Hand-over after the visit to the server builder

They need a single-port 800G network adapter card for their AI servers, 50,000 a year. It plugs into a PCIe 6.0 x16 slot and takes one OSFP module of the flat-top kind.

**Fit.** PCIe CEM rules: half length, low profile (167.65 x 68.9 mm), at most 14.47 mm above the board and 2.67 mm behind it, with a full-height bracket. The slot gives 75 W in all and 5.5 A on 12 V. Mass under 300 g, so that shipping shocks don't work the slot.

**Module.** 22.58 x 9.5 mm, 19 W, case at most 70 C. It sheds its heat through its top, which may be pressed with 10 to 36 N. It is swapped live without tools, plugs with up to 55 N and must hold against a 125 N pull on the cable. Technicians do try it upside down; that mustn't harm the connector.

**Controller.** Already chosen: 35 x 35 mm, 38 W, at most 105 C, 40 to 90 N on its bare die.

**Surroundings.** Server air at 35 C, with 150 Pa across the slot, flowing from the card's inner end towards the bracket. The card runs day and night for five years with no service. The complete server must pass its radio emission test with the card in. Technicians change cards with the server off, and must be able to grip one without touching components.

**Money.** Metalwork, cooling parts and assembly together under 45 dollars a card; circuit board and chips are budgeted separately.

**Who makes it.** A maker of server boards and their metalwork. They'll pay for tooling once, but there is no hand fitting on the line, and each assembly bench has one size of screwdriver bit.

# The design

**65 W in a 14 mm slot**

I start with the heat. The controller gives 38 W and the module 19 W; I allow 8 W for four step-down converters at 2 W each. That makes 65 W, under the slot's 75 W. The slot's 3.3 V feeds the controller's I/O, so 12 V carries about 60 W, or 5.4 A when the rail sags to 11.04 V.

A fan would be the first part to wear out in five years, so the server's 150 Pa must do the work. I close the card into a duct, open at the inner end and vented through the bracket. I estimate 1.15 l/s through it, which carries about 1.3 W/K.

That decides the layout. The air reaches the controller before the port. If the controller and its three core converters heat it first, 44 W raise it by 34 K, to 69 C, and a 70 C module can't be cooled with that. Fins over the port have no room either: the cage's roof lies 11.0 above the board and the cover's ceiling 13.5. So the module's heat must travel to the inlet. Two flat heat pipes, 150 long, carry it from the port to a fin stack at the cold end. Each is rated at 14 W, so one isn't enough for 19 W. The controller then gets air about 15 K warmer, which by estimate its higher limit can bear.

**Touching a module that comes and goes**

A fixed sink must leave play for the module. A 0.3 mm air gap over the 18.8 x 32 contact area is about 18 K/W, which is hopeless, and a soft pad would be wiped off by repeated swaps. I let the sink float. It is a saddle over the cage, with a pedestal reaching through a window in the roof. A 20 degree ramp lets the module's nose lift it 0.3, of a possible 0.75.

Two coil springs press it down. They have 0.6 wire, a mean diameter of 4.2 and 4.5 active turns: 80,000 x 0.6^4 / (8 x 4.2^3 x 4.5) = 3.9 N/mm. Squeezed 3.4 with a module in, the pair gives 26 N; at full lift, 30 N.

The pipes are soldered to this sink and to the base of the inlet fins, and all of it moves together. Foam cushions above and below the inlet fins carry that far end and hold back most of the air that would slip past. With a module in, both sides are squeezed to 1.7, so they add little to the contact load.

The same springs serve the controller. Four of them, squeezed 3.1, give 48 N, centred on the die. Their shoulder screws bottom on standoffs, so tightening can't change the load. A phase-change film lies on the die. The core converters reach the same base through soft gel 0.8 thick, which can't tip it.

The main sink's base is extruded 6063. In copper, its 9,000 mm3 would weigh 81 g and not 24 g, taking the card from about 240 g to 297 g, right at the limit, and it would cost more. Three fin stacks 8 high stand on it; a fourth, 5.5 high, passes under the heat pipes with 0.45 to spare.

**Cover, back plate and board**

The cover is an extruded 6063 channel. Its 6.2 walls take the M2 threads and the 3.8 notch for the slot's latch. Between the screws I mill them down to 2.5, which widens the duct from 43.4 to 50.8 and lets in the 50 wide main sink. Fluted sides give fingers a hold, and anodising finishes it.

The back plate could be stamped, but it needs fourteen board seats, six of them with standoffs. Die-cast A380 brings them all in one shot, and 50,000 a year pays for the die. It asks for draft and a fairly even wall; the floor is 1.43. A polycarbonate film insulates it, and a polycarbonate frame under the controller carries the sink's load from the board into the plate.

The board is FR4-class low-loss laminate, 1.57 thick, with fourteen layers, hard-gold fingers and the x16 key and hook.

**Holding the module and keeping the signals in**

The cage is 0.25 stainless 304 strip from a progressive die: a shell with 19 press-in pins and a floor welded to it. The port is 22.88 x 9.8, so the module has 0.3 of play in width and in height. Separate latch springs would add pieces, so I lance two flaps from the side walls, each 6 wide, 10 long and kinked 0.63 inward.

Spread flat, a flap sees 3 x 193,000 x 0.25 x 0.63 / (2 x 10^2) = 456 MPa. At 125 N each takes 62.5 N, whose line passes 0.38 from the kink: 62.5 x 0.38 / 0.0625 = 380 MPa in bending, plus 42 direct. Annealed strip would yield; quarter-hard strip, at 515 MPa, holds only if both flaps share the pull.

Two more lanced tabs, edge on to the module and 8 wide, set its depth. At 27.5 N each the tab itself sees 27.5 x 1.3 / 2.67 = 13 MPa, but the load also twists the short root that joins it to the wall. A root 4 wide would see 3 x 27.5 x 1.3 / (4 x 0.25^2) = 429 MPa in shear, where this strip yields at about 0.58 x 515 = 299. At 8 wide it sees 215. A lip on the floor stops an upside-down module 0.6 before the connector.

Each lane runs at about 53 Gbaud, so there is strong energy near 27 GHz, where half a wavelength is 5.6 mm. I keep the vents to 3.9 at most. Sprung fingers of 0.05 spring stainless fold round the cage's mouth and touch both module and bracket. Conductive foam closes the 0.7 gap under the floor, and the rear wall leaves only arches of 3 x 0.3 for the lanes.

The bracket is 0.8 stainless 304, also from a progressive die, with two countersunk screws in its face.

The bracket standard's connector zone runs from 0.35 to 12.41 above the board, and a tight chassis may cover what lies outside it. An even gap of 0.45 round the cage would start the port window at 0.25, so I set its lower edge at 0.35, which presses the sprung fingers there 0.4 and not 0.3. The lamp holes are 1.2 wide and start at 0.4; 1.6 wide, they'd leave a web of only 0.4 under the vents.

The vents end at 12.4. My 1.15 l/s counts on about 172 mm2 of them in front of the duct. With four rows on the slot's side of the port they'd open only 161, 6% less, and the module can't spare that. Three rows with webs of 0.8 open 174, so the flow and both temperatures stand.

**Bought parts and assembly**

I buy the chips, converters, connector, heat pipes, gel and screws. Both kinds of screw take a T6 bit. Films, gasket and cushions are die-cut; fins are stamped, interlocked aluminium strip, nickelled for soldering.

1. Solder the board's parts. Weld the cage, stick on its gasket and press it into the board.
2. Lay film and support frame in the back plate, then the board.
3. Set the finished main sink on the controller and fit its four sprung screws.
4. Lay in the port sink with its pipes and inlet fins, and fit its two.
5. Put on the cover and drive eight screws from behind.
6. Slide the bracket over the sprung fingers and drive its two screws.

**Check against the hand-over**

- Envelope: met as drawn, the bracket's openings included. The board is 166.15 x 67.0, the cover ends at the half-length limit of 167.65 and reaches 68.5 of 68.9, and the card stands 14.4 of 14.47 above the board and 2.43 of 2.67 behind it. The cover's length and height, and the back plate's length, which ends at the same limit, must be toleranced downward only.
- Slot power: 65 W against 75, met by calculation. The 12 V current is to be tested: 5.4 A against 5.5 hangs on the converters' real losses. Any excess must move to the 3.3 V.
- Mass: about 240 g against 300, met by estimate.
- Module at 70 C: to be tested. I estimate 1.65 K/W from module to air, so 35 + 19 x 1.65 = 66 C, perhaps 69 C.
- Controller at 105 C: to be tested; I estimate 98 C. At 100 Pa the module would sit at its limit and the controller would throttle. The bracket's vents take the largest part of the pressure, so they must open further if either runs hot, and the emission test must then cover the larger vents.
- Press on the module: met, 26 to 30 N within 10 to 36. On the die: 48 N within 40 to 90, but only nominally. Spring tolerances and five years' relaxation may take 8 N at most, which is still to be worked out.
- Plugging at 55 N: not shown. The stop tabs' roots see 215 MPa against 299 if both share it evenly. If one tab took it all, its root would see 429 and yield, so unless tests prove an even share, the tabs must grow to about 13 wide (264 MPa).
- Pull of 125 N: not shown. I calculate 420 MPa against 515, provided that the flaps share it evenly and the module's pockets also prop them sideways. One alone would see 840. Their bowing under compression must be worked out and the share tested; if either fails, the latch must be redrawn. The strip must be bought quarter hard.
- Live swap without tools: to be tested. The layout needs no tool, but latch and stop depths and the cage's footprint still need checking against the module and connector drawings.
- Upside-down module: stopped before the connector; the lip's strength is to be worked out and tested.
- Emissions: to be tested. With a module in, the saddle stands 0.3 off the cage's roof, and only the cover shields that slot. It must also shield the openings that the stop tabs leave beside the connector: at 8.8 long they exceed half a wavelength, as do the latch flaps' slits at 10.4. For that the anodised cover needs bare contact faces at bracket and board, which aren't in the model yet.
- Five years: nothing rotates; the foam's ageing is to be tested.
- Grip: met, by the cover and back plate.
- Bench: one T6 bit, met. No piece needs hand fitting, but the main sink needs a jig to hold it level.
- 45 dollars: not costed, so open until metalwork, cooling parts and assembly are priced. Aluminium sinks, one extrusion for the cover, one casting with all its standoffs and latches made from the cage's own walls serve it.

design.py (build123d, millimetres) builds the pieces and their assembly, and ends with product, the parts list, where each made piece names the folder of its shop programs. Its other words: bodies: what moves as one, the first standing still; joins: how the copies of a body hold; joints: a tree, each at 0 in the pose drawn; flexible: thin and springy; stops: copies that meet at the end of a range; springs: their two ends; order: each copy with the way it comes from, and how far; show: about six seconds of the product at work; stands: false if it is held, hung or bolted down; mounted: what a wall, door or bench holds; part_of: the larger machine; limbs: a latch, tab or flap that bends as part of its piece; yearly: how many are made in a year; spec: the ratings, loads, sizes and flows of such a product; tools: tool points with their payload.

FILE: design.py
"""Single-port 800G OSFP network adapter: half height, half length, PCIe x16, full-height bracket."""
from math import atan, cos, degrees, radians, sin, tan

from build123d import *


# Card: x from the bracket's face, y from the fingers' edge, z from the board's top
FRONT, REAR, LOW, HIGH = 1.9, 169.55, 12.7, 68.5  # within PCIe CEM half length, low profile
BACK = -4.0  # within PCIe CEM's 2.67 behind the board
BOTTOM, TOP = -2.83, 15.59  # PCIe CEM bracket, 18.42 wide, with its I/O window from 0.35 to 12.41
MID = (LOW + HIGH) / 2
NOTCH_X, NOTCH_DEEP, NOTCH_FLANK = (143.3, 158.4), 3.8, 30  # room for the slot's latch
NOTCH_RUN = NOTCH_DEEP * tan(radians(NOTCH_FLANK))

# Screws: M2 x 8 with the small countersunk head of JCIS 10-70, which lies 0.05 under the face
SCREW_D, SCREW_PITCH, SCREW_L, SCREW_HEAD, SCREW_SEAT, SCREW_HOLE = 2, 0.4, 8, (3.5, 0.85), 3.8, 2.4
FACE_SCREW_Y, FACE_SCREW_Z = (16.9, 64.8), 11.5
BACK_SCREWS = [(x, MID + y) for x in (10, 65, 138, 164.8) for y in (-23.7, 23.7)]

# Board, with the PCIe CEM x16 edge
BOARD_T, BOARD_INSET, BOARD_HOLE = 1.57, 1.5, 2.2
KEY_X, KEY_W, KEY_DEEP = 59.05, 1.9, 8.4
EDGE_X = (KEY_X - 12.15, KEY_X + 72.15)
BEVEL, BEVEL_DEEP = 20, 1.3
HOOK_GAP, HOOK_GAP_DEEP, HOOK_NECK, HOOK_TIP, HOOK_Y = 3, 9.2, 140.9, 146.6, (3, 7.6)
HOOK_HOLE, HOOK_HOLE_D, HOOK_LEAD, HOOK_R, ROUT_R = (138.1, 6.3), 3.4, (1.2, 2), 1.5, 0.6

# Cover
COVER_H = 14.4
ROOF, WALL, COVER_R = 0.9, 6.2, 0.4
CEILING = COVER_H - ROOF
FLUTE_PITCH, FLUTE_R, FLUTE_DEEP, FLUTE_START, FLUTES = 2.2, 1.5, 0.35, 1.3, 76
FLUTE_X = [REAR - FLUTE_START - i * FLUTE_PITCH for i in range(FLUTES)]
REBATE_X, REBATE_Z = 2, 14  # clears the bend of the bracket's upper flange
RELIEF_WALL, RELIEF_R = 2.5, 3
RELIEFS = [((-7, 7), 9.5), ((12.5, 62), CEILING), ((68.5, 135), CEILING)]  # x and height: the duct widens between the screws
TAP_DRILL, TAP_DEEP, FACE_TAP_DEEP, TAP_ROOM = 1.6, 5, 8.2, 1

# Back plate, its film, and the frame that carries the sink's load under the controller
RIM, RIM_TOP, DRAFT_OUT, DRAFT_IN = 1.1, -0.3, 2.5, 6
FLOOR_Z, BOSS_D, CAST_R, CAST_PLAY = -BOARD_T - 1, 6, 0.8, 0.25
POST_D, POST_TOP, POST_HOLE = 4.2, 2, 5  # standoffs for the sinks
FILM_T, FILM_X, FILM_W = 0.2, (6, 166), 40  # thickness with its adhesive
SUPPORT_T, SUPPORT_W, SUPPORT_WINDOW = 0.8, 28, 19  # thickness with its adhesive

# Bracket: PCIe CEM full height, 0.86 +- 0.08 thick
SHEET, SHEET_R = 0.8, 0.8
TAB_Y, TAB_OUT, TAB_Z, TAB_SCREW_X, TAB_SCREW_D = 104.86, 11.43, (BOTTOM - 3.17, TOP - 2.54), -5.08, 4.42
TAB_SLOT_Z, TAB_SLOT_W, TAB_SLOT_DEEP, CORNER_R = 3.9, 3, 3.7, 1.5
TIP_Y, TONGUE_Y, TONGUE_STEP, KICK_Y, KICK = TAB_Y - 120.02, -7.9, 4.11, -8.6, 5
UPPER_Y, LOWER_Y, FLANGE_X = (1.5, 99.2), (14.4, 66.8), 4.1
COUNTERSUNK_HOLE = 2.8
VENT_R, LAMP_D, LAMP_Z, PORT_SILL = 0.6, 1.2, 1, 0.35  # all openings keep inside the I/O window
VENT_ROWS, LAMP_VENT_Z = [(9.8, 12.4), (5.1, 9), (0.4, 4.3)], (2.4, 4.3)
NEAR_VENT_Y, NEAR_VENT_W, NEAR_VENT_PITCH = 31.6, 3.9, 4.75
NEAR_VENT_TRIM = {(1, 2): (0, 0.7), (3, 2): (0.5, 0), (4, 2): (0, 1.3)}  # three of the lowest row are shorter
FAR_VENT_Y, FAR_VENT_W, FAR_VENT_PITCH = 61.1, 3, 3.85

# Port: OSFP-RHS, for a module of 22.58 x 9.5; x from the mouth, y from its middle, z from the underside of its floor
PORT_X, PORT_Y, PORT_Z, PORT_W, PORT_H, PORT_GAP = -3.2, 46.6, 0.7, 22.88, 9.8, 0.45
CAGE_T, CAGE_L, CAGE_FLOOR_L, SKIRT_X = 0.25, 70, 53, 12  # the walls stand on the board from SKIRT_X on
CAGE_W, CAGE_H = PORT_W + 2 * CAGE_T, PORT_H + 2 * CAGE_T
CAGE_SIDE, CAGE_ROOF, CAGE_REAR_W = (PORT_W + CAGE_T) / 2, CAGE_H - CAGE_T / 2, 22.3
LAMP_Y = [PORT_Y + side * off for side in (-1, 1) for off in (13.8, 16.8)]
PIN_X, PIN_HOLE, PIN_L = range(20, CAGE_L, 8), 1.1, 2  # eye-of-needle pins
PIN_FLANK, PIN_EYE, PIN_EYE_Z = [(0.5, 0), (0.64, -0.4), (0.64, -1.2), (0.2, -PIN_L)], (1.3, 0.5), -0.8  # the eye closes 0.2
REAR_X, REAR_PIN_Y, FOOT_W, ARCH_H = CAGE_L + 1, range(-10, 11, 5), 2, 0.3  # rear wall; the lanes pass between its feet
CORNER_Z, CORNER_L, CORNER_PLAY = (ARCH_H - PORT_Z, 9.2), 3.5, 0.02  # tabs of the side walls, lapped inside the rear wall
LAP_X, LAP_W, LAP_H = (8.6, 24, 32, 40, 48), 3, 2  # welded tabs of the floor
WINDOW_X, WINDOW_W, WINDOW_R, LANCE_GAP, LANCE_ROOT = (19.5, 54), 19.6, 0.2, 0.4, 0.7
FLAP_X, FLAP_Z, FLAP_W, FLAP_ARM, FLAP_TIP, FLAP_KINK = 28, 5.5, 6, 6, 4, 9  # latch flaps, kinked into the module's pockets
FLAP_L, FLAP_IN = FLAP_ARM + FLAP_TIP * cos(radians(FLAP_KINK)), FLAP_TIP * sin(radians(FLAP_KINK))
FLAP_ANGLE = degrees(atan(FLAP_IN / FLAP_L))
STOP_X, STOP_Z, STOP_W, STOP_L = 54, 6.9, 8, 1.4  # forward stops, edge on to the module's side walls
LIP_X, LIP_W, LIP_H = STOP_X + 0.3, 21, 2  # the floor's lip stops the nose of a module that is upside down
GASKET_X, GASKET_W, GASKET_T = (50, 53.5), 22.4, 1  # closes the gap under the floor
SOCKET_X, SOCKET_L, SOCKET_W, SOCKET_H = 54.8, 12, 21.6, 6.4  # 60 contacts at 0.6
PADDLE_Z, PADDLE_SLOT, PEG_X, PEG_Y, PEG_D, PEG_HOLE = 3.4, (6.5, 19.2, 1.2), 1.5, 9.9, 1.4, 1.5
PINS = [(PORT_X + x, PORT_Y + s * CAGE_SIDE) for x in PIN_X for s in (-1, 1)] + [(PORT_X + REAR_X, PORT_Y + y) for y in REAR_PIN_Y]
PEGS = [(PORT_X + SOCKET_X + PEG_X, PORT_Y + s * PEG_Y) for s in (-1, 1)]

# Shield springs: x from the mouth, y outward from the inside of the cage's wall
SHIELD_T, SHIELD_R, SHIELD_ARCH_R, SHIELD_BAND, SHIELD_SLIT = 0.05, 0.2, 4, 0.9, 0.35
INNER_CREST, OUTER_CREST = (4.5, -0.5), (3.6, 1.1)  # the arches, before the module and the window press them
INNER_TIP, OUTER_TIP = 8, 6.5
LONG_SHIELD, SHORT_SHIELD = (22.3, 7), (8.8, 2)  # width, fingers

# Controller, power modules and main sink
CHIP_X, CHIP_W, CHIP_H, DIE_W, DIE_H, CHIP_FILM_T = 98, 35, 2.4, 20, 0.7, 0.2
MODULE, CORE_X, PORT_MODULE = (16, 12, 1.8), 131.5, (24, 21.4)
CORE_MODULES = [(CORE_X, MID + y) for y in (-13, 0, 13)]
MODULES = [*CORE_MODULES, PORT_MODULE]
GEL_X, GEL_W = 128, 8  # gel flows and holds no load, so the springs press the die alone
BASE_X, BASE_W, BASE_T, BASE_HOLE, BASE_Z = (71, 132.5), 50, 2.5, 3.4, CHIP_H + CHIP_FILM_T
RAIL_W, RAIL_H, SEAT_W = 5.4, 2, 28  # rails keep the air from passing under the base; the seat between them is skimmed
SINK_POSTS = [(CHIP_X + x, MID + y) for x in (-22, 22) for y in (-16.5, 16.5)]
SHOULDER_D, SHOULDER_L, SHOULDER_THREAD, SHOULDER_HEAD = 3, 9, 4, (5, 1.5)  # the heads stand clear of the riding sink in all its play
COIL_WIRE, COIL_D, COIL_FREE, COIL_TURNS = 0.6, 4.8, 9, 4.5  # 12 N each
COIL_Z = BASE_Z + BASE_T
COIL_L = POST_TOP + SHOULDER_L - COIL_Z

# Riding sink, in the port's coordinates: a saddle whose two wings are sprung like the main sink
RIDER_PLAY, RIDER_W, RIDER_LEG, RIDER_SKIRT_Z = 0.4, 27, 1.2, 9.1
RIDER_X = (WINDOW_X[0] + RIDER_PLAY, WINDOW_X[1] - RIDER_PLAY)
WING_X, WING_Y, WING_L, WING_SPAN, WING_T = 37.5, 16.4, 8, 38, 2  # in the middle of the pedestal's flat
PLUGGED_LIFT, RAMP, RAMP_H = 0.3, 20, 0.65  # by a module of 9.5
PEDESTAL_Z = CAGE_T + 9.5 - PLUGGED_LIFT
POSTS = SINK_POSTS + [(PORT_X + WING_X, PORT_Y + s * WING_Y) for s in (-1, 1)]

# Heat pipes take the module's heat to fins at the inlet, ahead of the controller; all float with the riding sink
PIPE_X, PIPE_W, PIPE_T, PIPE_Y, PIPE_PLAY = (17.5, 167.5), 6.9, 1.7, 4, 0.1
PIPE_Z = PORT_Z + CAGE_H + 0.05
PIPE_TOP = PIPE_Z + PIPE_T
RIDER_LIFT = CEILING - PIPE_TOP
PORT_BASE_X, PORT_BASE_W, PORT_BASE_Z = (142.5, 168.5), 42.6, 10.3
CUSHION, CUSHION_GAP = (21, 5, 2), 1.7  # foam over and under the fins, squeezed alike with a module in
PORT_FIN_Z, STEP_Z = CUSHION_GAP - PLUGGED_LIFT, CEILING - CUSHION_GAP - PLUGGED_LIFT

# Fin stacks: length, height, fins
FIN_T, FIN_PITCH, STACK_GAP = 0.15, 1.1, 0.05
TALL_STACK, LOW_STACK = (36, 8, 11), (30, 5.5, 15)  # on the main sink; the low one lies under the pipes
PORT_STACK = (PORT_BASE_X[1] - PORT_BASE_X[0], PORT_BASE_Z - PORT_FIN_Z, 39)

# Middle lines of the bent strips: their corners, and the inside radius of each bend
BRACKET_LINE = ([(SHEET / 2 - (KICK_Y - TIP_Y) * tan(radians(KICK)), TIP_Y), (SHEET / 2, KICK_Y),
                 (SHEET / 2, TAB_Y + SHEET / 2), (-TAB_OUT, TAB_Y + SHEET / 2)], [SHEET_R] * 2)
FLANGE_LINE = ([(FLANGE_X, BOTTOM + SHEET / 2), (SHEET / 2, BOTTOM + SHEET / 2),
                (SHEET / 2, TOP - SHEET / 2), (FLANGE_X, TOP - SHEET / 2)], [SHEET_R] * 2)
CAGE_LINE = ([(-CAGE_SIDE, 0), (-CAGE_SIDE, CAGE_ROOF), (CAGE_SIDE, CAGE_ROOF), (CAGE_SIDE, 0)], [CAGE_T] * 2)
CAGE_REAR_LINE = ([(CAGE_L, CAGE_ROOF), (REAR_X, CAGE_ROOF), (REAR_X, 0)], [CAGE_T])
LIP_LINE = ([(CAGE_FLOOR_L, CAGE_T / 2), (LIP_X, CAGE_T / 2), (LIP_X, LIP_H)], [CAGE_T])
LAP_Y = CAGE_SIDE + CAGE_T
LAP_LINE = ([(-LAP_Y, LAP_H), (-LAP_Y, CAGE_T / 2), (LAP_Y, CAGE_T / 2), (LAP_Y, LAP_H)], [CAGE_T] * 2)
HEM_X, HEM_IN, HEM_OUT = -SHIELD_R - SHIELD_T / 2, -SHIELD_T / 2, 2 * SHIELD_R + 1.7 * SHIELD_T
SHIELD_LINE = ([(INNER_TIP, HEM_IN), INNER_CREST, (SHIELD_BAND, HEM_IN), (HEM_X, HEM_IN), (HEM_X, HEM_OUT),
                (SHIELD_BAND, HEM_OUT), OUTER_CREST, (OUTER_TIP, CAGE_T + SHIELD_T)],
               [SHIELD_ARCH_R, SHIELD_R, SHIELD_R, SHIELD_R, SHIELD_R, SHIELD_ARCH_R])

# Tongues of the cage's walls, which turn inward: wall, x and z of the bend, the way it runs, width, length before and after the bend, angle
LANCES = [lance for s in (-1, 1) for lance in (
    (s, FLAP_X + FLAP_ARM, FLAP_Z, (1, 0, 0), FLAP_W, FLAP_ARM, FLAP_TIP, FLAP_KINK),
    (s, STOP_X + STOP_W / 2, STOP_Z, (0, 0, -1), STOP_W, LANCE_ROOT, STOP_L, 90))]
CORNER_X = REAR_X - CAGE_T - CORNER_PLAY
CORNERS = [(s, CORNER_X, sum(CORNER_Z) / 2, (1, 0, 0), CORNER_Z[1] - CORNER_Z[0], CORNER_X - CAGE_L, CORNER_L, 90) for s in (-1, 1)]

ON_FLOOR = (Align.CENTER, Align.CENTER, Align.MIN)


def span(xs, ys, radius=0):
    """A rectangle between two x and two y."""
    with BuildSketch() as sketch:
        with Locations((sum(xs) / 2, sum(ys) / 2)):
            Rectangle(abs(xs[1] - xs[0]), abs(ys[1] - ys[0]))
        if radius:
            fillet(sketch.vertices(), radius)
    return sketch.sketch


def about(middle, width):
    return middle - width / 2, middle + width / 2


def strip(line, thickness):
    """The section of a bent strip."""
    corners, radii = line
    with BuildSketch() as sketch:
        with BuildLine():
            FilletPolyline(*corners, radius=[r + thickness / 2 for r in radii])
        trace(line_width=thickness)
    return sketch.sketch


def tongue_line(arm, length, angle):
    return [(-arm, 0), (0, 0), (length * cos(radians(angle)), length * sin(radians(angle)))], [CAGE_T]


def face_screws(x=0):
    return [Location((x, y, FACE_SCREW_Z), (0, -90, 0)) for y in FACE_SCREW_Y]


def back_screws(z=BACK):
    return [Location((x, y, z), (180, 0, 0)) for x, y in BACK_SCREWS]


def notch():
    left, right = NOTCH_X
    return [(left - NOTCH_RUN, LOW), (left, LOW + NOTCH_DEEP), (right, LOW + NOTCH_DEEP), (right + NOTCH_RUN, LOW)]


def card_outline(front, inset=0):
    """The plan that cover, back plate and board share."""
    with BuildSketch() as sketch:
        Polygon((front - inset, LOW), *notch(), (REAR, LOW), (REAR, HIGH), (front - inset, HIGH), align=None)
        if inset:
            offset(amount=-inset, kind=Kind.INTERSECTION)
    return sketch.sketch


def board_outline():
    left, right = EDGE_X
    with BuildSketch() as sketch:
        add(card_outline(FRONT, BOARD_INSET))
        Polygon((left, 0), (right, 0), (right, HOOK_Y[0]), (HOOK_TIP - HOOK_LEAD[0], HOOK_Y[0]),
                (HOOK_TIP, HOOK_Y[0] + HOOK_LEAD[1]), (HOOK_TIP, HOOK_Y[1]), (HOOK_NECK, HOOK_Y[1]), (HOOK_NECK, MID),
                (left, MID), align=None)
        fillet(sketch.vertices().sort_by_distance((HOOK_NECK, HOOK_Y[1]))[0], HOOK_R)
        for x, width, deep in ((KEY_X, KEY_W, KEY_DEEP), (right + HOOK_GAP / 2, HOOK_GAP, HOOK_GAP_DEEP)):
            with Locations((x, 0)):
                SlotOverall(2 * deep, width, rotation=90, mode=Mode.SUBTRACT)
        fillet([v for v in sketch.vertices() if v.Y > LOW or v.Y < HOOK_Y[0] + 0.1], ROUT_R)
    return sketch.sketch


def make_board():
    with BuildPart() as board:
        extrude(board_outline(), BOARD_T)
        rise = BEVEL_DEEP * tan(radians(BEVEL))
        with BuildSketch(Plane.YZ):
            Polygon((0, 0), (BEVEL_DEEP, 0), (0, rise), align=None)
            Polygon((0, BOARD_T), (0, BOARD_T - rise), (BEVEL_DEEP, BOARD_T), align=None)
        extrude(amount=REAR, mode=Mode.SUBTRACT)
        for places, d in (([HOOK_HOLE], HOOK_HOLE_D), (BACK_SCREWS, BOARD_HOLE), (POSTS, POST_HOLE),
                          (PINS, PIN_HOLE), (PEGS, PEG_HOLE)):
            with Locations(*places):
                Hole(d / 2)
    return board.part


def cover_section(stock=0):
    with BuildSketch() as sketch:
        add(span((LOW, HIGH), (-stock, COVER_H)))
        add(span((LOW + WALL, HIGH - WALL), (-1, CEILING), COVER_R), mode=Mode.SUBTRACT)
    return sketch.sketch


def make_cover():
    with BuildPart() as cover:
        with BuildSketch(Plane.YZ.offset(SHEET)):
            add(cover_section())
        extrude(amount=REAR - SHEET)
        with BuildSketch():
            Polygon(*notch()[::-1], align=None)
            stand_off = FLUTE_R - FLUTE_DEEP
            with Locations(*[(x, y) for x in FLUTE_X for y in (LOW - stand_off, HIGH + stand_off)]):
                Circle(FLUTE_R)
        extrude(amount=TOP, mode=Mode.SUBTRACT)
        with BuildSketch(Plane.XY.offset(REBATE_Z)):
            add(span((0, REBATE_X), (LOW, HIGH)))
        extrude(amount=TOP, mode=Mode.SUBTRACT)
        for xs, height in RELIEFS:
            with BuildSketch():
                add(span(xs, (LOW + RELIEF_WALL, HIGH - RELIEF_WALL), RELIEF_R))
            extrude(amount=height, mode=Mode.SUBTRACT)
        with Locations(*back_screws(0)):
            Hole(TAP_DRILL / 2, TAP_DEEP + TAP_ROOM)
            Hole(SCREW_D / 2, TAP_DEEP)
        with Locations(*face_screws(SHEET)):
            Hole(TAP_DRILL / 2, FACE_TAP_DEEP + TAP_ROOM)
            CounterSinkHole(SCREW_D / 2, SCREW_HOLE / 2, FACE_TAP_DEEP, 90)
    return cover.part


def back_plate_casting():
    with BuildPart() as plate:
        with BuildSketch(Plane.XY.offset(RIM_TOP)):
            add(card_outline(FRONT))
        extrude(amount=BACK - RIM_TOP, taper=DRAFT_OUT)
        with BuildSketch(Plane.XY.offset(RIM_TOP)):
            add(card_outline(0, RIM))
        extrude(amount=FLOOR_Z - RIM_TOP, taper=DRAFT_IN, mode=Mode.SUBTRACT)
        floor = plate.faces().filter_by(Plane.XY).sort_by(Axis.Z)[1]
        fillet(floor.edges().sort_by(Axis.X)[1:], CAST_R)
        with BuildSketch(Plane.XY.offset(-BOARD_T - CAST_PLAY)):  # gap in the rim, clear of the host lanes
            add(span((EDGE_X[0] - CAST_PLAY, HOOK_NECK + CAST_PLAY), (0, LOW + NOTCH_DEEP - CAST_PLAY)))
        extrude(amount=BOARD_T + CAST_PLAY, taper=-DRAFT_IN, mode=Mode.SUBTRACT)
        with BuildSketch(Plane.XY.offset(FLOOR_Z)):  # seats for the board
            with Locations(*BACK_SCREWS, *POSTS):
                Circle(BOSS_D / 2)
        extrude(amount=-BOARD_T - FLOOR_Z, taper=DRAFT_IN)
        with Locations(*[(x, y, -BOARD_T) for x, y in POSTS]):
            Cone(POST_D / 2 + (POST_TOP + BOARD_T) * tan(radians(DRAFT_OUT)), POST_D / 2, POST_TOP + BOARD_T, align=ON_FLOOR)
        with BuildSketch(Plane.XY.offset(BACK)):  # room for the bracket's lower flange
            add(span((0, FLANGE_X + CAST_PLAY), (LOWER_Y[0] - CAST_PLAY, LOWER_Y[1] + CAST_PLAY)))
        extrude(amount=-BACK, taper=-DRAFT_OUT, mode=Mode.SUBTRACT)
    return plate.part


def make_back_plate():
    with BuildPart() as plate:
        add(back_plate_casting())
        with Locations(*back_screws()):
            CounterSinkHole(SCREW_HOLE / 2, SCREW_SEAT / 2, counter_sink_angle=90)
        with Locations(*POSTS):
            Hole(SCREW_D / 2)
    return plate.part


def make_insulator():
    with BuildPart() as film:
        with BuildSketch() as sketch:
            add(span(FILM_X, about(MID, FILM_W)))
            for x, y in POSTS:
                with Locations((x, y + (FILM_W if y > MID else -FILM_W) / 2)):
                    SlotCenterToCenter(FILM_W, BOSS_D + 1, rotation=90, mode=Mode.SUBTRACT)
            fillet([v for v in sketch.vertices() if abs(v.Y - MID) > FILM_W / 2 - 0.1], 1)
        extrude(amount=FILM_T)
    return film.part


def make_chip_support():
    with BuildPart() as support:
        with BuildSketch():
            RectangleRounded(SUPPORT_W, SUPPORT_W, 1)
            RectangleRounded(SUPPORT_WINDOW, SUPPORT_WINDOW, 1, mode=Mode.SUBTRACT)
        extrude(amount=SUPPORT_T)
    return support.part

def vents():
    """The bracket's vents by column and row: (y, y), (z, z). Screws and lamps take the place of some."""
    near = {(c, r): (about(NEAR_VENT_Y - c * NEAR_VENT_PITCH, NEAR_VENT_W), LAMP_VENT_Z if (c, r) == (0, 2) else zs)
            for c in range(7) for r, zs in enumerate(VENT_ROWS) if (c, r) != (3, 0)}
    for place, (less, more) in NEAR_VENT_TRIM.items():
        (y0, y1), zs = near[place]
        near[place] = (y0 + less, y1 - more), zs
    far = {(-1 - c, r): (about(FAR_VENT_Y + c * FAR_VENT_PITCH, FAR_VENT_W), LAMP_VENT_Z if c < 2 and r == 2 else zs)
           for c in range(5) for r, zs in enumerate(VENT_ROWS) if (c, r) != (1, 0)}
    return near | far

def port_window():
    return about(PORT_Y, CAGE_W + 2 * PORT_GAP), (PORT_SILL, PORT_Z + CAGE_H + PORT_GAP)


def bracket_face():
    """The face's outline in y and z, up to the bends of its flanges."""
    bend, shoulder = SHEET + SHEET_R, TONGUE_Y + TONGUE_STEP
    low, high, jog = BOTTOM + TONGUE_STEP, TOP - TONGUE_STEP, BOTTOM - TAB_Z[0]
    with BuildSketch() as sketch:
        Polygon((TIP_Y, low), (TONGUE_Y, low), (shoulder, BOTTOM), (UPPER_Y[1], BOTTOM), (UPPER_Y[1] + jog, TAB_Z[0]),
                (TAB_Y + SHEET, TAB_Z[0]), (TAB_Y + SHEET, TAB_Z[1]), (UPPER_Y[1], TAB_Z[1]), (UPPER_Y[1], TOP),
                (shoulder, TOP), (TONGUE_Y, high), (TIP_Y, high), align=None)
        fillet(sketch.vertices().group_by(Axis.X)[0], CORNER_R)
        add(span(UPPER_Y, (TOP - bend, TOP)), mode=Mode.SUBTRACT)
        add(span(LOWER_Y, (BOTTOM, BOTTOM + bend)), mode=Mode.SUBTRACT)
        with Locations((UPPER_Y[0] - SHEET / 2, TOP), (LOWER_Y[0] - SHEET / 2, BOTTOM), (LOWER_Y[1] + SHEET / 2, BOTTOM)):
            SlotOverall(2 * bend + SHEET, SHEET, rotation=90, mode=Mode.SUBTRACT)  # bend reliefs
    return sketch.sketch


def tab_outline():
    """The top tab in x and z."""
    with BuildSketch() as sketch:
        add(span((-TAB_OUT, SHEET), TAB_Z))
        fillet(sketch.vertices().group_by(Axis.X)[0], CORNER_R)
        with Locations((TAB_SCREW_X, TAB_Z[0])):
            SlotCenterToCenter(2 * (BOTTOM - TAB_Z[0]), TAB_SCREW_D, rotation=90, mode=Mode.SUBTRACT)
        with Locations((-TAB_OUT, TAB_SLOT_Z)):
            RectangleRounded(2 * TAB_SLOT_DEEP, TAB_SLOT_W, 0.5, mode=Mode.SUBTRACT)
    return sketch.sketch


def make_bracket():
    with BuildPart() as bracket:
        with BuildSketch(Plane.XY.offset(TAB_Z[0])):
            add(strip(BRACKET_LINE, SHEET))
        extrude(amount=TOP - TAB_Z[0])
        with BuildSketch(Plane.YZ):
            add(bracket_face())
        extrude(amount=TAB_OUT, both=True, mode=Mode.INTERSECT)
        with BuildSketch(Plane.XZ.offset(-TAB_Y)):
            add(span((-TAB_OUT, SHEET), TAB_Z))
            add(tab_outline(), mode=Mode.SUBTRACT)
        extrude(amount=-SHEET, mode=Mode.SUBTRACT)
        for (y0, y1), zs in ((UPPER_Y, (0, TOP)), (LOWER_Y, (BOTTOM, 0))):
            with BuildSketch(Plane.XZ.offset(-y0)):
                add(strip(FLANGE_LINE, SHEET))
                add(span((0, FLANGE_X), zs), mode=Mode.INTERSECT)
            extrude(amount=y0 - y1)
        fillet(bracket.edges().filter_by(Axis.Z).group_by(Axis.X)[-1], CORNER_R)
        with BuildSketch(Plane.YZ):
            add([span(ys, zs, VENT_R) for ys, zs in vents().values()])
            add(span(*port_window(), SHEET / 2))
            with Locations(*[(y, LAMP_Z) for y in LAMP_Y]):
                Circle(LAMP_D / 2)
        extrude(amount=SHEET, mode=Mode.SUBTRACT)
        with Locations(*face_screws()):
            CounterSinkHole(COUNTERSUNK_HOLE / 2, SCREW_SEAT / 2, SHEET, 90)
    return bracket.part


def pins(places):
    """Eye-of-needle pins along the foot of a wall."""
    with BuildSketch() as sketch:
        with Locations(*[(at, -PORT_Z) for at in places]):
            Polygon(*PIN_FLANK[::-1], *[(-x, z) for x, z in PIN_FLANK], align=None)
            with Locations((0, PIN_EYE_Z)):
                SlotOverall(*PIN_EYE, rotation=90, mode=Mode.SUBTRACT)
    return sketch.sketch


def cage_wall():
    """A side wall in x and z, with its pins and the notches for the floor's tabs."""
    with BuildSketch() as sketch:
        add([span((0, CAGE_L), (0, CAGE_H)), span((SKIRT_X, CAGE_L), (-PORT_Z, 0)), pins(PIN_X)])
        add([span(about(x, LAP_W + LANCE_GAP), (-PORT_Z, 2.5 * CAGE_T)) for x in LAP_X], mode=Mode.SUBTRACT)
    return sketch.sketch


def rear_wall_foot():
    """The rear wall below the floor, in y and z."""
    with BuildSketch() as sketch:
        add(span(about(0, CAGE_REAR_W), (ARCH_H - PORT_Z, 0)))
        add([span(about(y, FOOT_W), (-PORT_Z, 0)) for y in REAR_PIN_Y])
        add(pins(REAR_PIN_Y))
    return sketch.sketch


def make_cage_shell():
    with BuildPart() as shell:
        with BuildSketch(Plane.YZ):
            add(strip(CAGE_LINE, CAGE_T))
            add([span(about(s * CAGE_SIDE, CAGE_T), (-PORT_Z - PIN_L, 0)) for s in (-1, 1)])
        extrude(amount=CAGE_L)
        with BuildSketch(Plane.XZ):
            add(cage_wall())
        extrude(amount=CAGE_W, both=True, mode=Mode.INTERSECT)
        with BuildSketch(Plane.XZ):
            add(strip(CAGE_REAR_LINE, CAGE_T))
        extrude(amount=CAGE_REAR_W / 2, both=True)
        with BuildSketch(Plane.YZ.offset(REAR_X)):
            add(rear_wall_foot())
        extrude(amount=CAGE_T / 2, both=True)
        with BuildSketch(Plane.XY.offset(CAGE_ROOF)):
            add(span(WINDOW_X, about(0, WINDOW_W), WINDOW_R))
        extrude(amount=CAGE_T, both=True, mode=Mode.SUBTRACT)
        for tongue in LANCES + CORNERS:
            s, x, z, run, width, arm, length, angle = tongue
            root, inward = (x, s * CAGE_SIDE, z), Vector(0, -s, 0)
            if tongue in LANCES:
                with BuildSketch(Plane(root, x_dir=run, z_dir=inward)):
                    add(span((-arm, length + LANCE_GAP), about(0, width + 2 * LANCE_GAP)))
                extrude(amount=CAGE_T / 2, both=True, mode=Mode.SUBTRACT)
            with BuildSketch(Plane(root, x_dir=run, z_dir=Vector(run).cross(inward))):
                add(strip(tongue_line(arm, length, angle), CAGE_T))
            extrude(amount=width / 2, both=True)
    return shell.part


def make_cage_floor():
    with BuildPart() as floor:
        with BuildSketch():
            add(span((0, CAGE_FLOOR_L), about(0, PORT_W)))
        extrude(amount=CAGE_T)
        with BuildSketch(*[Plane.YZ.offset(x) for x in LAP_X]):
            add(strip(LAP_LINE, CAGE_T))
        extrude(amount=LAP_W / 2, both=True)
        with BuildSketch(Plane.XZ):
            add(strip(LIP_LINE, CAGE_T))
        extrude(amount=LIP_W / 2, both=True)
    return floor.part


def slit_places(width, fingers):
    return [(i / fingers - 0.5) * width for i in range(1, fingers)]


def make_shield_spring(width, fingers):
    with BuildPart() as spring:
        with BuildSketch():
            add(strip(SHIELD_LINE, SHIELD_T))
        extrude(amount=width / 2, both=True)
        with BuildSketch(Plane.XZ):
            add([span((SHIELD_BAND - SHIELD_R, INNER_TIP + 1), about(z, SHIELD_SLIT)) for z in slit_places(width, fingers)])
        extrude(amount=2, both=True, mode=Mode.SUBTRACT)
    return spring.part


def make_long_shield_spring():
    return make_shield_spring(*LONG_SHIELD)


def make_short_shield_spring():
    return make_shield_spring(*SHORT_SHIELD)


def pipe_grooves(y, floor):
    return [span(about(y + s * PIPE_Y, PIPE_W + PIPE_PLAY), (floor, floor + 3 * PIPE_T), PIPE_T / 2 - 0.1) for s in (-1, 1)]


def rider_section(stock=0):
    seat, leg = COIL_Z - PORT_Z, RIDER_W / 2 - RIDER_LEG
    with BuildSketch() as sketch:
        add(span(about(0, RIDER_W), (seat, PIPE_TOP - PORT_Z)))
        add(span(about(0, WING_SPAN), (seat - WING_T, seat)))
        add(span((-leg, leg), (0, CAGE_H)), mode=Mode.SUBTRACT)
        add(span(about(0, WINDOW_W - 2 * RIDER_PLAY), (PEDESTAL_Z - stock, CAGE_H)))
        add(pipe_grooves(0, PIPE_Z - PORT_Z), mode=Mode.SUBTRACT)
    return sketch.sketch


def make_riding_sink():
    toe, heel = RIDER_X
    with BuildPart() as sink:
        with BuildSketch(Plane.YZ.offset(toe)):
            add(rider_section())
        extrude(amount=heel - toe)
        with BuildSketch(Plane.XZ):  # ramp
            Polygon((toe, PEDESTAL_Z), (toe + RAMP_H / tan(radians(RAMP)), PEDESTAL_Z), (toe, PEDESTAL_Z + RAMP_H), align=None)
        extrude(amount=WINDOW_W / 2, both=True, mode=Mode.SUBTRACT)
        with BuildSketch(Plane.XZ):  # legs and wings are cut back to the springs
            add([span(xs, (0, RIDER_SKIRT_Z)) for xs in zip(RIDER_X, about(WING_X, WING_L))])
        extrude(amount=WING_SPAN, both=True, mode=Mode.SUBTRACT)
        with Locations((WING_X, -WING_Y), (WING_X, WING_Y)):
            Hole(BASE_HOLE / 2)
    return sink.part


def port_base_section():
    with BuildSketch() as sketch:
        add(span(about(MID, PORT_BASE_W), (PORT_BASE_Z, STEP_Z), COVER_R))
        add(span(about(MID, PORT_BASE_W - 2 * CUSHION[1]), (PORT_BASE_Z, PIPE_TOP)))
        add(pipe_grooves(PORT_Y, PIPE_Z), mode=Mode.SUBTRACT)
    return sketch.sketch


def make_port_sink_base():
    with BuildPart() as base:
        with BuildSketch(Plane.YZ.offset(PORT_BASE_X[0])):
            add(port_base_section())
        extrude(amount=PORT_BASE_X[1] - PORT_BASE_X[0])
    return base.part


def make_port_connector():
    deep, wide, high = PADDLE_SLOT
    with BuildPart() as socket:
        with BuildSketch(Plane.XY.offset(-PORT_Z)):
            add(span((0, SOCKET_L), about(0, SOCKET_W)))
        extrude(amount=PORT_Z + SOCKET_H)
        with BuildSketch(Plane.YZ):
            add(span(about(0, wide), about(PADDLE_Z, high)))
        extrude(amount=deep, mode=Mode.SUBTRACT)
        chamfer(socket.faces().sort_by(Axis.X)[0].inner_wires()[0].edges(), 0.5)
        with Locations(*[(PEG_X, s * PEG_Y, -PORT_Z - 1) for s in (-1, 1)]):
            Cylinder(PEG_D / 2, 1, align=ON_FLOOR)
    return socket.part


def make_controller():
    with BuildPart() as chip:
        Box(CHIP_W, CHIP_W, CHIP_H - DIE_H, align=ON_FLOOR)
        Box(DIE_W, DIE_W, CHIP_H, align=ON_FLOOR)
    return chip.part


def make_power_module():
    with BuildPart() as module:
        Box(*MODULE, align=ON_FLOOR)
    return module.part


def make_pad(length, width, thickness):
    with BuildPart() as pad:
        with BuildSketch():
            RectangleRounded(length, width, 1)
        extrude(amount=-thickness)
    return pad.part


def make_chip_film():
    return make_pad(DIE_W, DIE_W, CHIP_FILM_T)


def make_thermal_gel():
    return make_pad(GEL_W, GEL_W, BASE_Z - MODULE[2])


def make_cage_gasket():
    return make_pad(GASKET_X[1] - GASKET_X[0], GASKET_W, GASKET_T)


def make_cushion():
    return make_pad(*CUSHION)


def base_section(stock=0):
    with BuildSketch() as sketch:
        add(span(about(MID, BASE_W), (-RAIL_H, BASE_T), COVER_R))
        add(span(about(MID, BASE_W - 2 * RAIL_W), (-2 * RAIL_H, 0), COVER_R), mode=Mode.SUBTRACT)
        add(span(about(MID, SEAT_W), (-stock, BASE_T)))
    return sketch.sketch


def make_sink_base():
    with BuildPart() as base:
        with BuildSketch(Plane.YZ.offset(BASE_X[0])):
            add(base_section())
        extrude(amount=BASE_X[1] - BASE_X[0])
        with Locations(*SINK_POSTS):
            Hole(BASE_HOLE / 2)
    return base.part


def make_heat_pipe():
    with BuildPart() as pipe:
        with BuildSketch(Plane.YZ):
            SlotOverall(PIPE_W, PIPE_T)
        extrude(amount=PIPE_X[1] - PIPE_X[0])
    return pipe.part


def stack_width(stack):
    return (stack[2] - 1) * FIN_PITCH + FIN_T


def make_stack(stack):
    length, height, fins = stack
    with BuildPart() as plates:
        Box(length, height, stack_width(stack), align=Align.MIN)
        with BuildSketch(Plane.YZ):
            add([span((FIN_T, height - FIN_T), (i * FIN_PITCH + FIN_T, (i + 1) * FIN_PITCH)) for i in range(fins - 1)])
        extrude(amount=length, mode=Mode.SUBTRACT)
    return plates.part


def make_fin_stack():
    return make_stack(TALL_STACK)


def make_low_fin_stack():
    return make_stack(LOW_STACK)


def make_port_fin_stack():
    return make_stack(PORT_STACK)


def make_coil_spring():
    with BuildPart() as spring:
        Cylinder(COIL_D / 2, COIL_L, align=ON_FLOOR)
        Hole(COIL_D / 2 - COIL_WIRE)
    return spring.part


def torx():
    """Hexalobular socket T6."""
    with BuildSketch() as sketch:
        Circle(0.87)
        with PolarLocations(0.95, 6):
            Circle(0.32, mode=Mode.SUBTRACT)
    return sketch.sketch


def make_shoulder_screw():
    head_d, head_h = SHOULDER_HEAD
    with BuildPart() as screw:
        with Locations((0, 0, -SHOULDER_THREAD)):
            Cylinder(SCREW_D / 2, SHOULDER_THREAD, align=ON_FLOOR)
        Cylinder(SHOULDER_D / 2, SHOULDER_L, align=ON_FLOOR)
        with Locations((0, 0, SHOULDER_L)):
            Cylinder(head_d / 2, head_h, align=ON_FLOOR)
        extrude(Pos(Z=SHOULDER_L + head_h) * torx(), -1, mode=Mode.SUBTRACT)
    return screw.part


def make_screw():
    head_d, head_h = SCREW_HEAD
    neck, rim = (SCREW_D - SCREW_SEAT) / 2, (head_d - SCREW_SEAT) / 2  # z of the cone's two ends, under the face
    top = neck + head_h
    with BuildPart() as screw:
        with BuildSketch(Plane.XZ):
            Polygon((0, top), (0, top - SCREW_L), (SCREW_D / 2, top - SCREW_L), (SCREW_D / 2, neck), (head_d / 2, rim), (head_d / 2, top), align=None)
        revolve(axis=Axis.Z)
        extrude(torx(), -0.7, mode=Mode.SUBTRACT)
    return screw.part


LIFT = -TAB_Z[0]  # the bracket's tab stands on the floor
CARD = Location((0, 0, LIFT))
PORT = CARD * Location((PORT_X, PORT_Y, PORT_Z))
BESIDE = (stack_width(LOW_STACK) + stack_width(TALL_STACK)) / 2 + STACK_GAP
TALL_STACK_Y = (PORT_Y - BESIDE - stack_width(TALL_STACK) - STACK_GAP, PORT_Y - BESIDE, PORT_Y + BESIDE)
INLET_X = sum(PORT_BASE_X) / 2
CUSHIONS = ([Location((INLET_X, MID + s * CUSHION[0] / 2, PORT_FIN_Z), (0, 0, 90)) for s in (-1, 1)]
            + [Location((INLET_X, MID + s * (PORT_BASE_W - CUSHION[1]) / 2, STEP_Z), (180, 0, 0)) for s in (-1, 1)])


def along_air(stack, x, y, z):
    """Stands a fin stack with the middle of its underside there."""
    return CARD * Location((x - stack[0] / 2, y + stack_width(stack) / 2, z), (90, 0, 0))

if __name__ == "__main__":
    module, gel, stack = make_power_module(), make_thermal_gel(), make_fin_stack()
    pipe, cushion = make_heat_pipe(), make_cushion()
    long_spring, short_spring = make_long_shield_spring(), make_short_shield_spring()
    coil, shoulder_screw, screw = make_coil_spring(), make_shoulder_screw(), make_screw()
    assembly = Compound(children=[
        CARD * Location((0, 0, -BOARD_T)) * make_board(),  # Board-1
        CARD * make_cover(),  # Cover-1
        CARD * make_back_plate(),  # Back plate-1
        CARD * Location((0, 0, FLOOR_Z)) * make_insulator(),  # Insulator-1
        CARD * Location((CHIP_X, MID, FLOOR_Z + FILM_T)) * make_chip_support(),  # Chip support-1
        CARD * make_bracket(),  # Bracket-1
        PORT * make_cage_shell(),  # Cage shell-1
        PORT * make_cage_floor(),  # Cage floor-1
        PORT * Location((sum(GASKET_X) / 2, 0, 0)) * make_cage_gasket(),  # Cage gasket-1
        *[PORT * Location((0, 0, CAGE_H / 2 + s * PORT_H / 2), (s * 90, 0, 0)) * long_spring for s in (1, -1)],  # Long shield spring
        *[PORT * Location((0, s * PORT_W / 2, CAGE_H / 2), (90 - s * 90, 0, 0)) * short_spring for s in (1, -1)],  # Short shield spring
        PORT * Location((SOCKET_X, 0, 0)) * make_port_connector(),  # Port connector-1
        PORT * make_riding_sink(),  # Riding sink-1
        *[CARD * Location((PIPE_X[0], PORT_Y + s * PIPE_Y, PIPE_Z + PIPE_T / 2)) * pipe for s in (-1, 1)],  # Heat pipe
        CARD * make_port_sink_base(),  # Port sink base-1
        along_air(PORT_STACK, INLET_X, MID, PORT_FIN_Z) * make_port_fin_stack(),  # Port fin stack-1
        *[CARD * place * cushion for place in CUSHIONS],  # Cushion
        CARD * Location((CHIP_X, MID, 0)) * make_controller(),  # Controller-1
        *[CARD * Location((x, y, 0)) * module for x, y in MODULES],  # Power module
        CARD * Location((CHIP_X, MID, BASE_Z)) * make_chip_film(),  # Chip film-1
        *[CARD * Location((GEL_X, y, BASE_Z)) * gel for _, y in CORE_MODULES],  # Thermal gel
        CARD * Location((0, 0, BASE_Z)) * make_sink_base(),  # Sink base-1
        *[along_air(TALL_STACK, CHIP_X, y, COIL_Z) * stack for y in TALL_STACK_Y],  # Fin stack
        along_air(LOW_STACK, CHIP_X, PORT_Y, COIL_Z) * make_low_fin_stack(),  # Low fin stack-1
        *[CARD * Location((x, y, COIL_Z)) * coil for x, y in POSTS],  # Coil spring
        *[CARD * Location((x, y, POST_TOP)) * shoulder_screw for x, y in POSTS],  # Shoulder screw
        *[CARD * place * screw for place in face_screws() + back_screws()],  # Screw
    ])


def copies(name, *numbers):
    """Name-1 to Name-n, or Name-a to Name-b."""
    first, last = (1, *numbers)[-2:]
    return [f"{name}-{i}" for i in range(first, last + 1)]


def m2(male, start, end):
    return {"male": male, "d": SCREW_D, "pitch": SCREW_PITCH, "from": start, "to": end}


def put(names, way, travel=20):
    return {"put": names, "from": way, "travel": travel}


UP, DOWN, OUT = [0, 0, 1], [0, 0, -1], [-1, 0, 0]
SHIELDS = copies("Long shield spring", 2) + copies("Short shield spring", 2)
PIPES, GELS, MAIN_FINS = copies("Heat pipe", 2), copies("Thermal gel", 3), [*copies("Fin stack", 3), "Low fin stack-1"]
# The controller's 38 W are its core and I/O. The slot's 3.3 V feeds the I/O (2 A of 3); its 12 V gives 60 W in all, 5.4 A of 5.5 at 11.04 V
WATTS = {"core": 32, "io": 6, "port": 19, "module": 2}  # "module" is the loss of each power module

product = {
    "name": "Single-port 800G OSFP network adapter",
    "yearly": 50000,
    "pieces": {
        "Board": {"folder": "board", "material": "FR4", "finish": "black plastic"},  # low-loss laminate under black mask
        "Cover": {"folder": "cover", "material": "aluminium 6063-T6", "finish": "#e2d0bf anodised aluminium"},
        "Back plate": {"folder": "back_plate", "material": "aluminium A380", "finish": "black paint"},
        "Insulator": {"folder": "insulator", "material": "PC V0", "finish": "black plastic"},
        "Chip support": {"folder": "chip_support", "material": "PC V0", "finish": "black plastic"},
        # Bracket and cage are quarter-hard strip, yield 515 MPa
        "Bracket": {"folder": "bracket", "material": "stainless steel 304", "finish": "polished stainless steel"},
        "Cage shell": {"folder": "cage_shell", "material": "stainless steel 304", "finish": "stainless steel"},
        "Cage floor": {"folder": "cage_floor", "material": "stainless steel 304", "finish": "stainless steel"},
        "Long shield spring": {"folder": "long_shield_spring", "material": "stainless spring steel 301", "finish": "stainless steel", "flexible": True},
        "Short shield spring": {"folder": "short_shield_spring", "material": "stainless spring steel 301", "finish": "stainless steel", "flexible": True},
        "Riding sink": {"folder": "riding_sink", "material": "aluminium 6063-T6", "finish": "nickel"},
        "Port sink base": {"folder": "port_sink_base", "material": "aluminium 6063-T6", "finish": "nickel"},
        "Sink base": {"folder": "sink_base", "material": "aluminium 6063-T6", "finish": "nickel"},
        "Fin stack": {"folder": "fin_stack", "material": "aluminium 1050-H14", "finish": "nickel"},
        "Low fin stack": {"folder": "low_fin_stack", "material": "aluminium 1050-H14", "finish": "nickel"},
        "Port fin stack": {"folder": "port_fin_stack", "material": "aluminium 1050-H14", "finish": "nickel"},
        "Chip film": {"folder": "chip_film", "material": "silicone", "finish": "grey rubber"},  # phase-change film
        "Cage gasket": {"folder": "cage_gasket", "material": "foam", "finish": "grey rubber"},  # conductive foam
        "Cushion": {"folder": "cushion", "material": "foam", "finish": "black rubber"},  # silicone foam V0
        "Coil spring": {"folder": "coil_spring", "material": "spring steel", "finish": "zinc steel"},
        "Controller": {"bought": "800G network controller chip, flip-chip BGA 35 x 35, 38 W", "finish": "dark green plastic", "grams": 7},
        "Power module": {"bought": "step-down power module 16 x 12 x 1.8, 12 V in, 20 A, 2 W loss", "finish": "black plastic", "grams": 1},
        "Port connector": {"bought": "OSFP surface-mount connector, 60 contacts", "finish": "black plastic", "grams": 3},
        "Heat pipe": {"bought": "heat pipe 5 x 150, flattened to 1.7, sintered wick, 14 W", "finish": "copper", "material": "copper", "grams": 8},
        "Thermal gel": {"bought": "thermal gel, one-part, non-curing, 4 W/mK, dispensed", "finish": "#7f9fc0 rubber", "material": "silicone", "grams": 0.2},
        "Shoulder screw": {"bought": "heat sink shoulder screw 3 x 9, M2, hexalobular T6, with locking patch", "finish": "stainless steel", "material": "stainless steel 304",
                           "threads": [m2(True, [0, 0, 0], [0, 0, -SHOULDER_THREAD])]},
        "Screw": {"bought": "small-head countersunk screw JCIS 10-70 type 3, M2 x 8, head 3.5 x 0.85, hexalobular T6, with locking patch", "finish": "stainless steel", "material": "stainless steel 304",
                  "threads": [m2(True, [0, 0, -1], [0, 0, -SCREW_L])]},
    },
    "bodies": {"card": ["Board-1"], "rider": ["Riding sink-1", *PIPES, "Port sink base-1", "Port fin stack-1", *copies("Cushion", 4)]},
    "joins": [
        *[[part, "Board-1", "solder"] for part in ["Controller-1", "Port connector-1", *copies("Power module", 4)]],
        ["Cage shell-1", "Board-1", "press"],  # compliant pins, drawn before their eyes close
        ["Cage floor-1", "Cage shell-1", "weld"],  # laser spots, as on the shield springs
        *[[spring, "Cage floor-1" if spring == "Long shield spring-2" else "Cage shell-1", "weld"] for spring in SHIELDS],
        *[[pipe, sink, "solder"] for pipe in PIPES for sink in ("Riding sink-1", "Port sink base-1")],
        ["Port fin stack-1", "Port sink base-1", "solder"], *[[fins, "Sink base-1", "solder"] for fins in MAIN_FINS],
        *[[layer, "Sink base-1", "glue"] for layer in ["Chip film-1", *GELS]],  # they stick by their own tack
        ["Insulator-1", "Back plate-1", "glue"], ["Chip support-1", "Insulator-1", "glue"],  # self-adhesive
        ["Cage gasket-1", "Cage floor-1", "glue"],  # self-adhesive
        *[[f"Cushion-{i}", "Port fin stack-1" if i < 3 else "Port sink base-1", "glue"] for i in range(1, 5)],  # self-adhesive
    ],
    "joints": [{"name": "ride", "type": "slide", "on": "card", "moves": "rider", "axis": UP, "range": [0, RIDER_LIFT],
                "at": [PORT_X + WING_X, PORT_Y, LIFT + COIL_Z]}],
    "stops": [{"joint": "ride", "at": 0, "between": ["Riding sink-1", "Cage shell-1"]},
              {"joint": "ride", "at": RIDER_LIFT, "between": ["Riding sink-1", "Cover-1"]}],
    "limbs": [{"name": name, "of": "Cage shell-1", "at": [PORT_X + FLAP_X, PORT_Y + s * CAGE_SIDE, LIFT + PORT_Z + FLAP_Z],
               "axis": [0, 0, s], "range": [0, FLAP_ANGLE],
               "box": [[FLAP_X, s * (CAGE_SIDE - 0.4) - 0.8, FLAP_Z - FLAP_W / 2 - 0.1],
                       [FLAP_X + FLAP_L + 0.1, s * (CAGE_SIDE - 0.4) + 0.8, FLAP_Z + FLAP_W / 2 + 0.1]]}
              for name, s in (("near latch", -1), ("far latch", 1))],
    "springs": [{"copy": f"Coil spring-{i}", "from": ["card" if (x, y) in SINK_POSTS else "rider", [x, y, LIFT + COIL_Z]],
                 "to": ["card", [x, y, LIFT + COIL_Z + COIL_L]]} for i, (x, y) in enumerate(POSTS, 1)],
    "order": [
        {"put": ["Back plate-1"]}, put(["Insulator-1"], UP), put(["Chip support-1"], UP),
        {"group": "cage", "steps": [
            {"put": ["Cage shell-1"]}, put(["Cage floor-1"], DOWN), put(SHIELDS[:2], OUT), put(SHIELDS[2:], OUT), put(["Cage gasket-1"], DOWN)]},
        {"group": "board", "steps": [
            {"put": ["Board-1"]}, put(["Controller-1", "Port connector-1", *copies("Power module", 4)], UP), put(["@cage"], UP)]},
        put(["@board"], UP),
        {"group": "sink", "steps": [{"put": ["Sink base-1"]}, *[put([fins], UP) for fins in MAIN_FINS], put(["Chip film-1", *GELS], DOWN)]},
        put(["@sink"], UP), put(copies("Coil spring", 4), UP), put(copies("Shoulder screw", 4), UP),
        {"group": "port sink", "steps": [
            {"put": ["Port fin stack-1"]}, put(["Port sink base-1"], UP), put(PIPES, UP), put(["Riding sink-1"], DOWN),
            put(["Cushion-1"], DOWN), put(["Cushion-2"], DOWN), put(copies("Cushion", 3, 4), UP)]},
        put(["@port sink"], UP), put(copies("Coil spring", 5, 6), UP), put(copies("Shoulder screw", 5, 6), UP),
        put(["Cover-1"], UP), put(copies("Screw", 3, 10), DOWN),
        put(["Bracket-1"], OUT), put(copies("Screw", 2), OUT),  # its window presses the shield springs 0.3, the lowest 0.4
    ],
    "show": [{"move": {"near latch": FLAP_ANGLE, "far latch": FLAP_ANGLE}, "seconds": 0.5},
             {"move": {"near latch": 0, "far latch": 0, "ride": PLUGGED_LIFT}, "seconds": 0.5},
             {"light": True, "seconds": 4}],
    "stands": False, "mounted": ["Bracket-1"], "part_of": "server",  # the slot also holds the board's edge
    "spec": {
        # The cage is the RHS kind; the depths of its latch, stop and footprint are estimates
        "mates": [["Board-1", "PCIe card"], ["Bracket-1", "PCIe bracket"], ["Cage shell-1", "OSFP cage"]],
        "swap": {"pull": [0, 1, 0], "grip": "Bracket-1", "tools": True},
        # The host gives 150 Pa across the bracket: 1.15 l/s pass through the cover and 2.5 l/s by it to the outer vents, 15 K warmer once mixed.
        "air": {"in": [1, 0, 0], "watts": 65, "rise": 20, "m_s": 3},
        # 55 N of plugging on the stops; 125 N of pull on the flaps' tips, which the corners of the module's pockets also prop sideways
        "loads": [{"on": "Cage shell-1", "newtons": newtons / 2, "way": way, "at": [PORT_X + x, PORT_Y + s * y, LIFT + PORT_Z + z]}
                  for s in (-1, 1) for newtons, way, x, y, z in (
                      (55, [1, 0, 0], STOP_X, CAGE_SIDE, STOP_Z),
                      (125, [-1, s * FLAP_IN / FLAP_L, 0], FLAP_X + FLAP_L, CAGE_SIDE - FLAP_IN, FLAP_Z))],
        "volts": 12, "watts": 65, "grams": 240,
    },
}
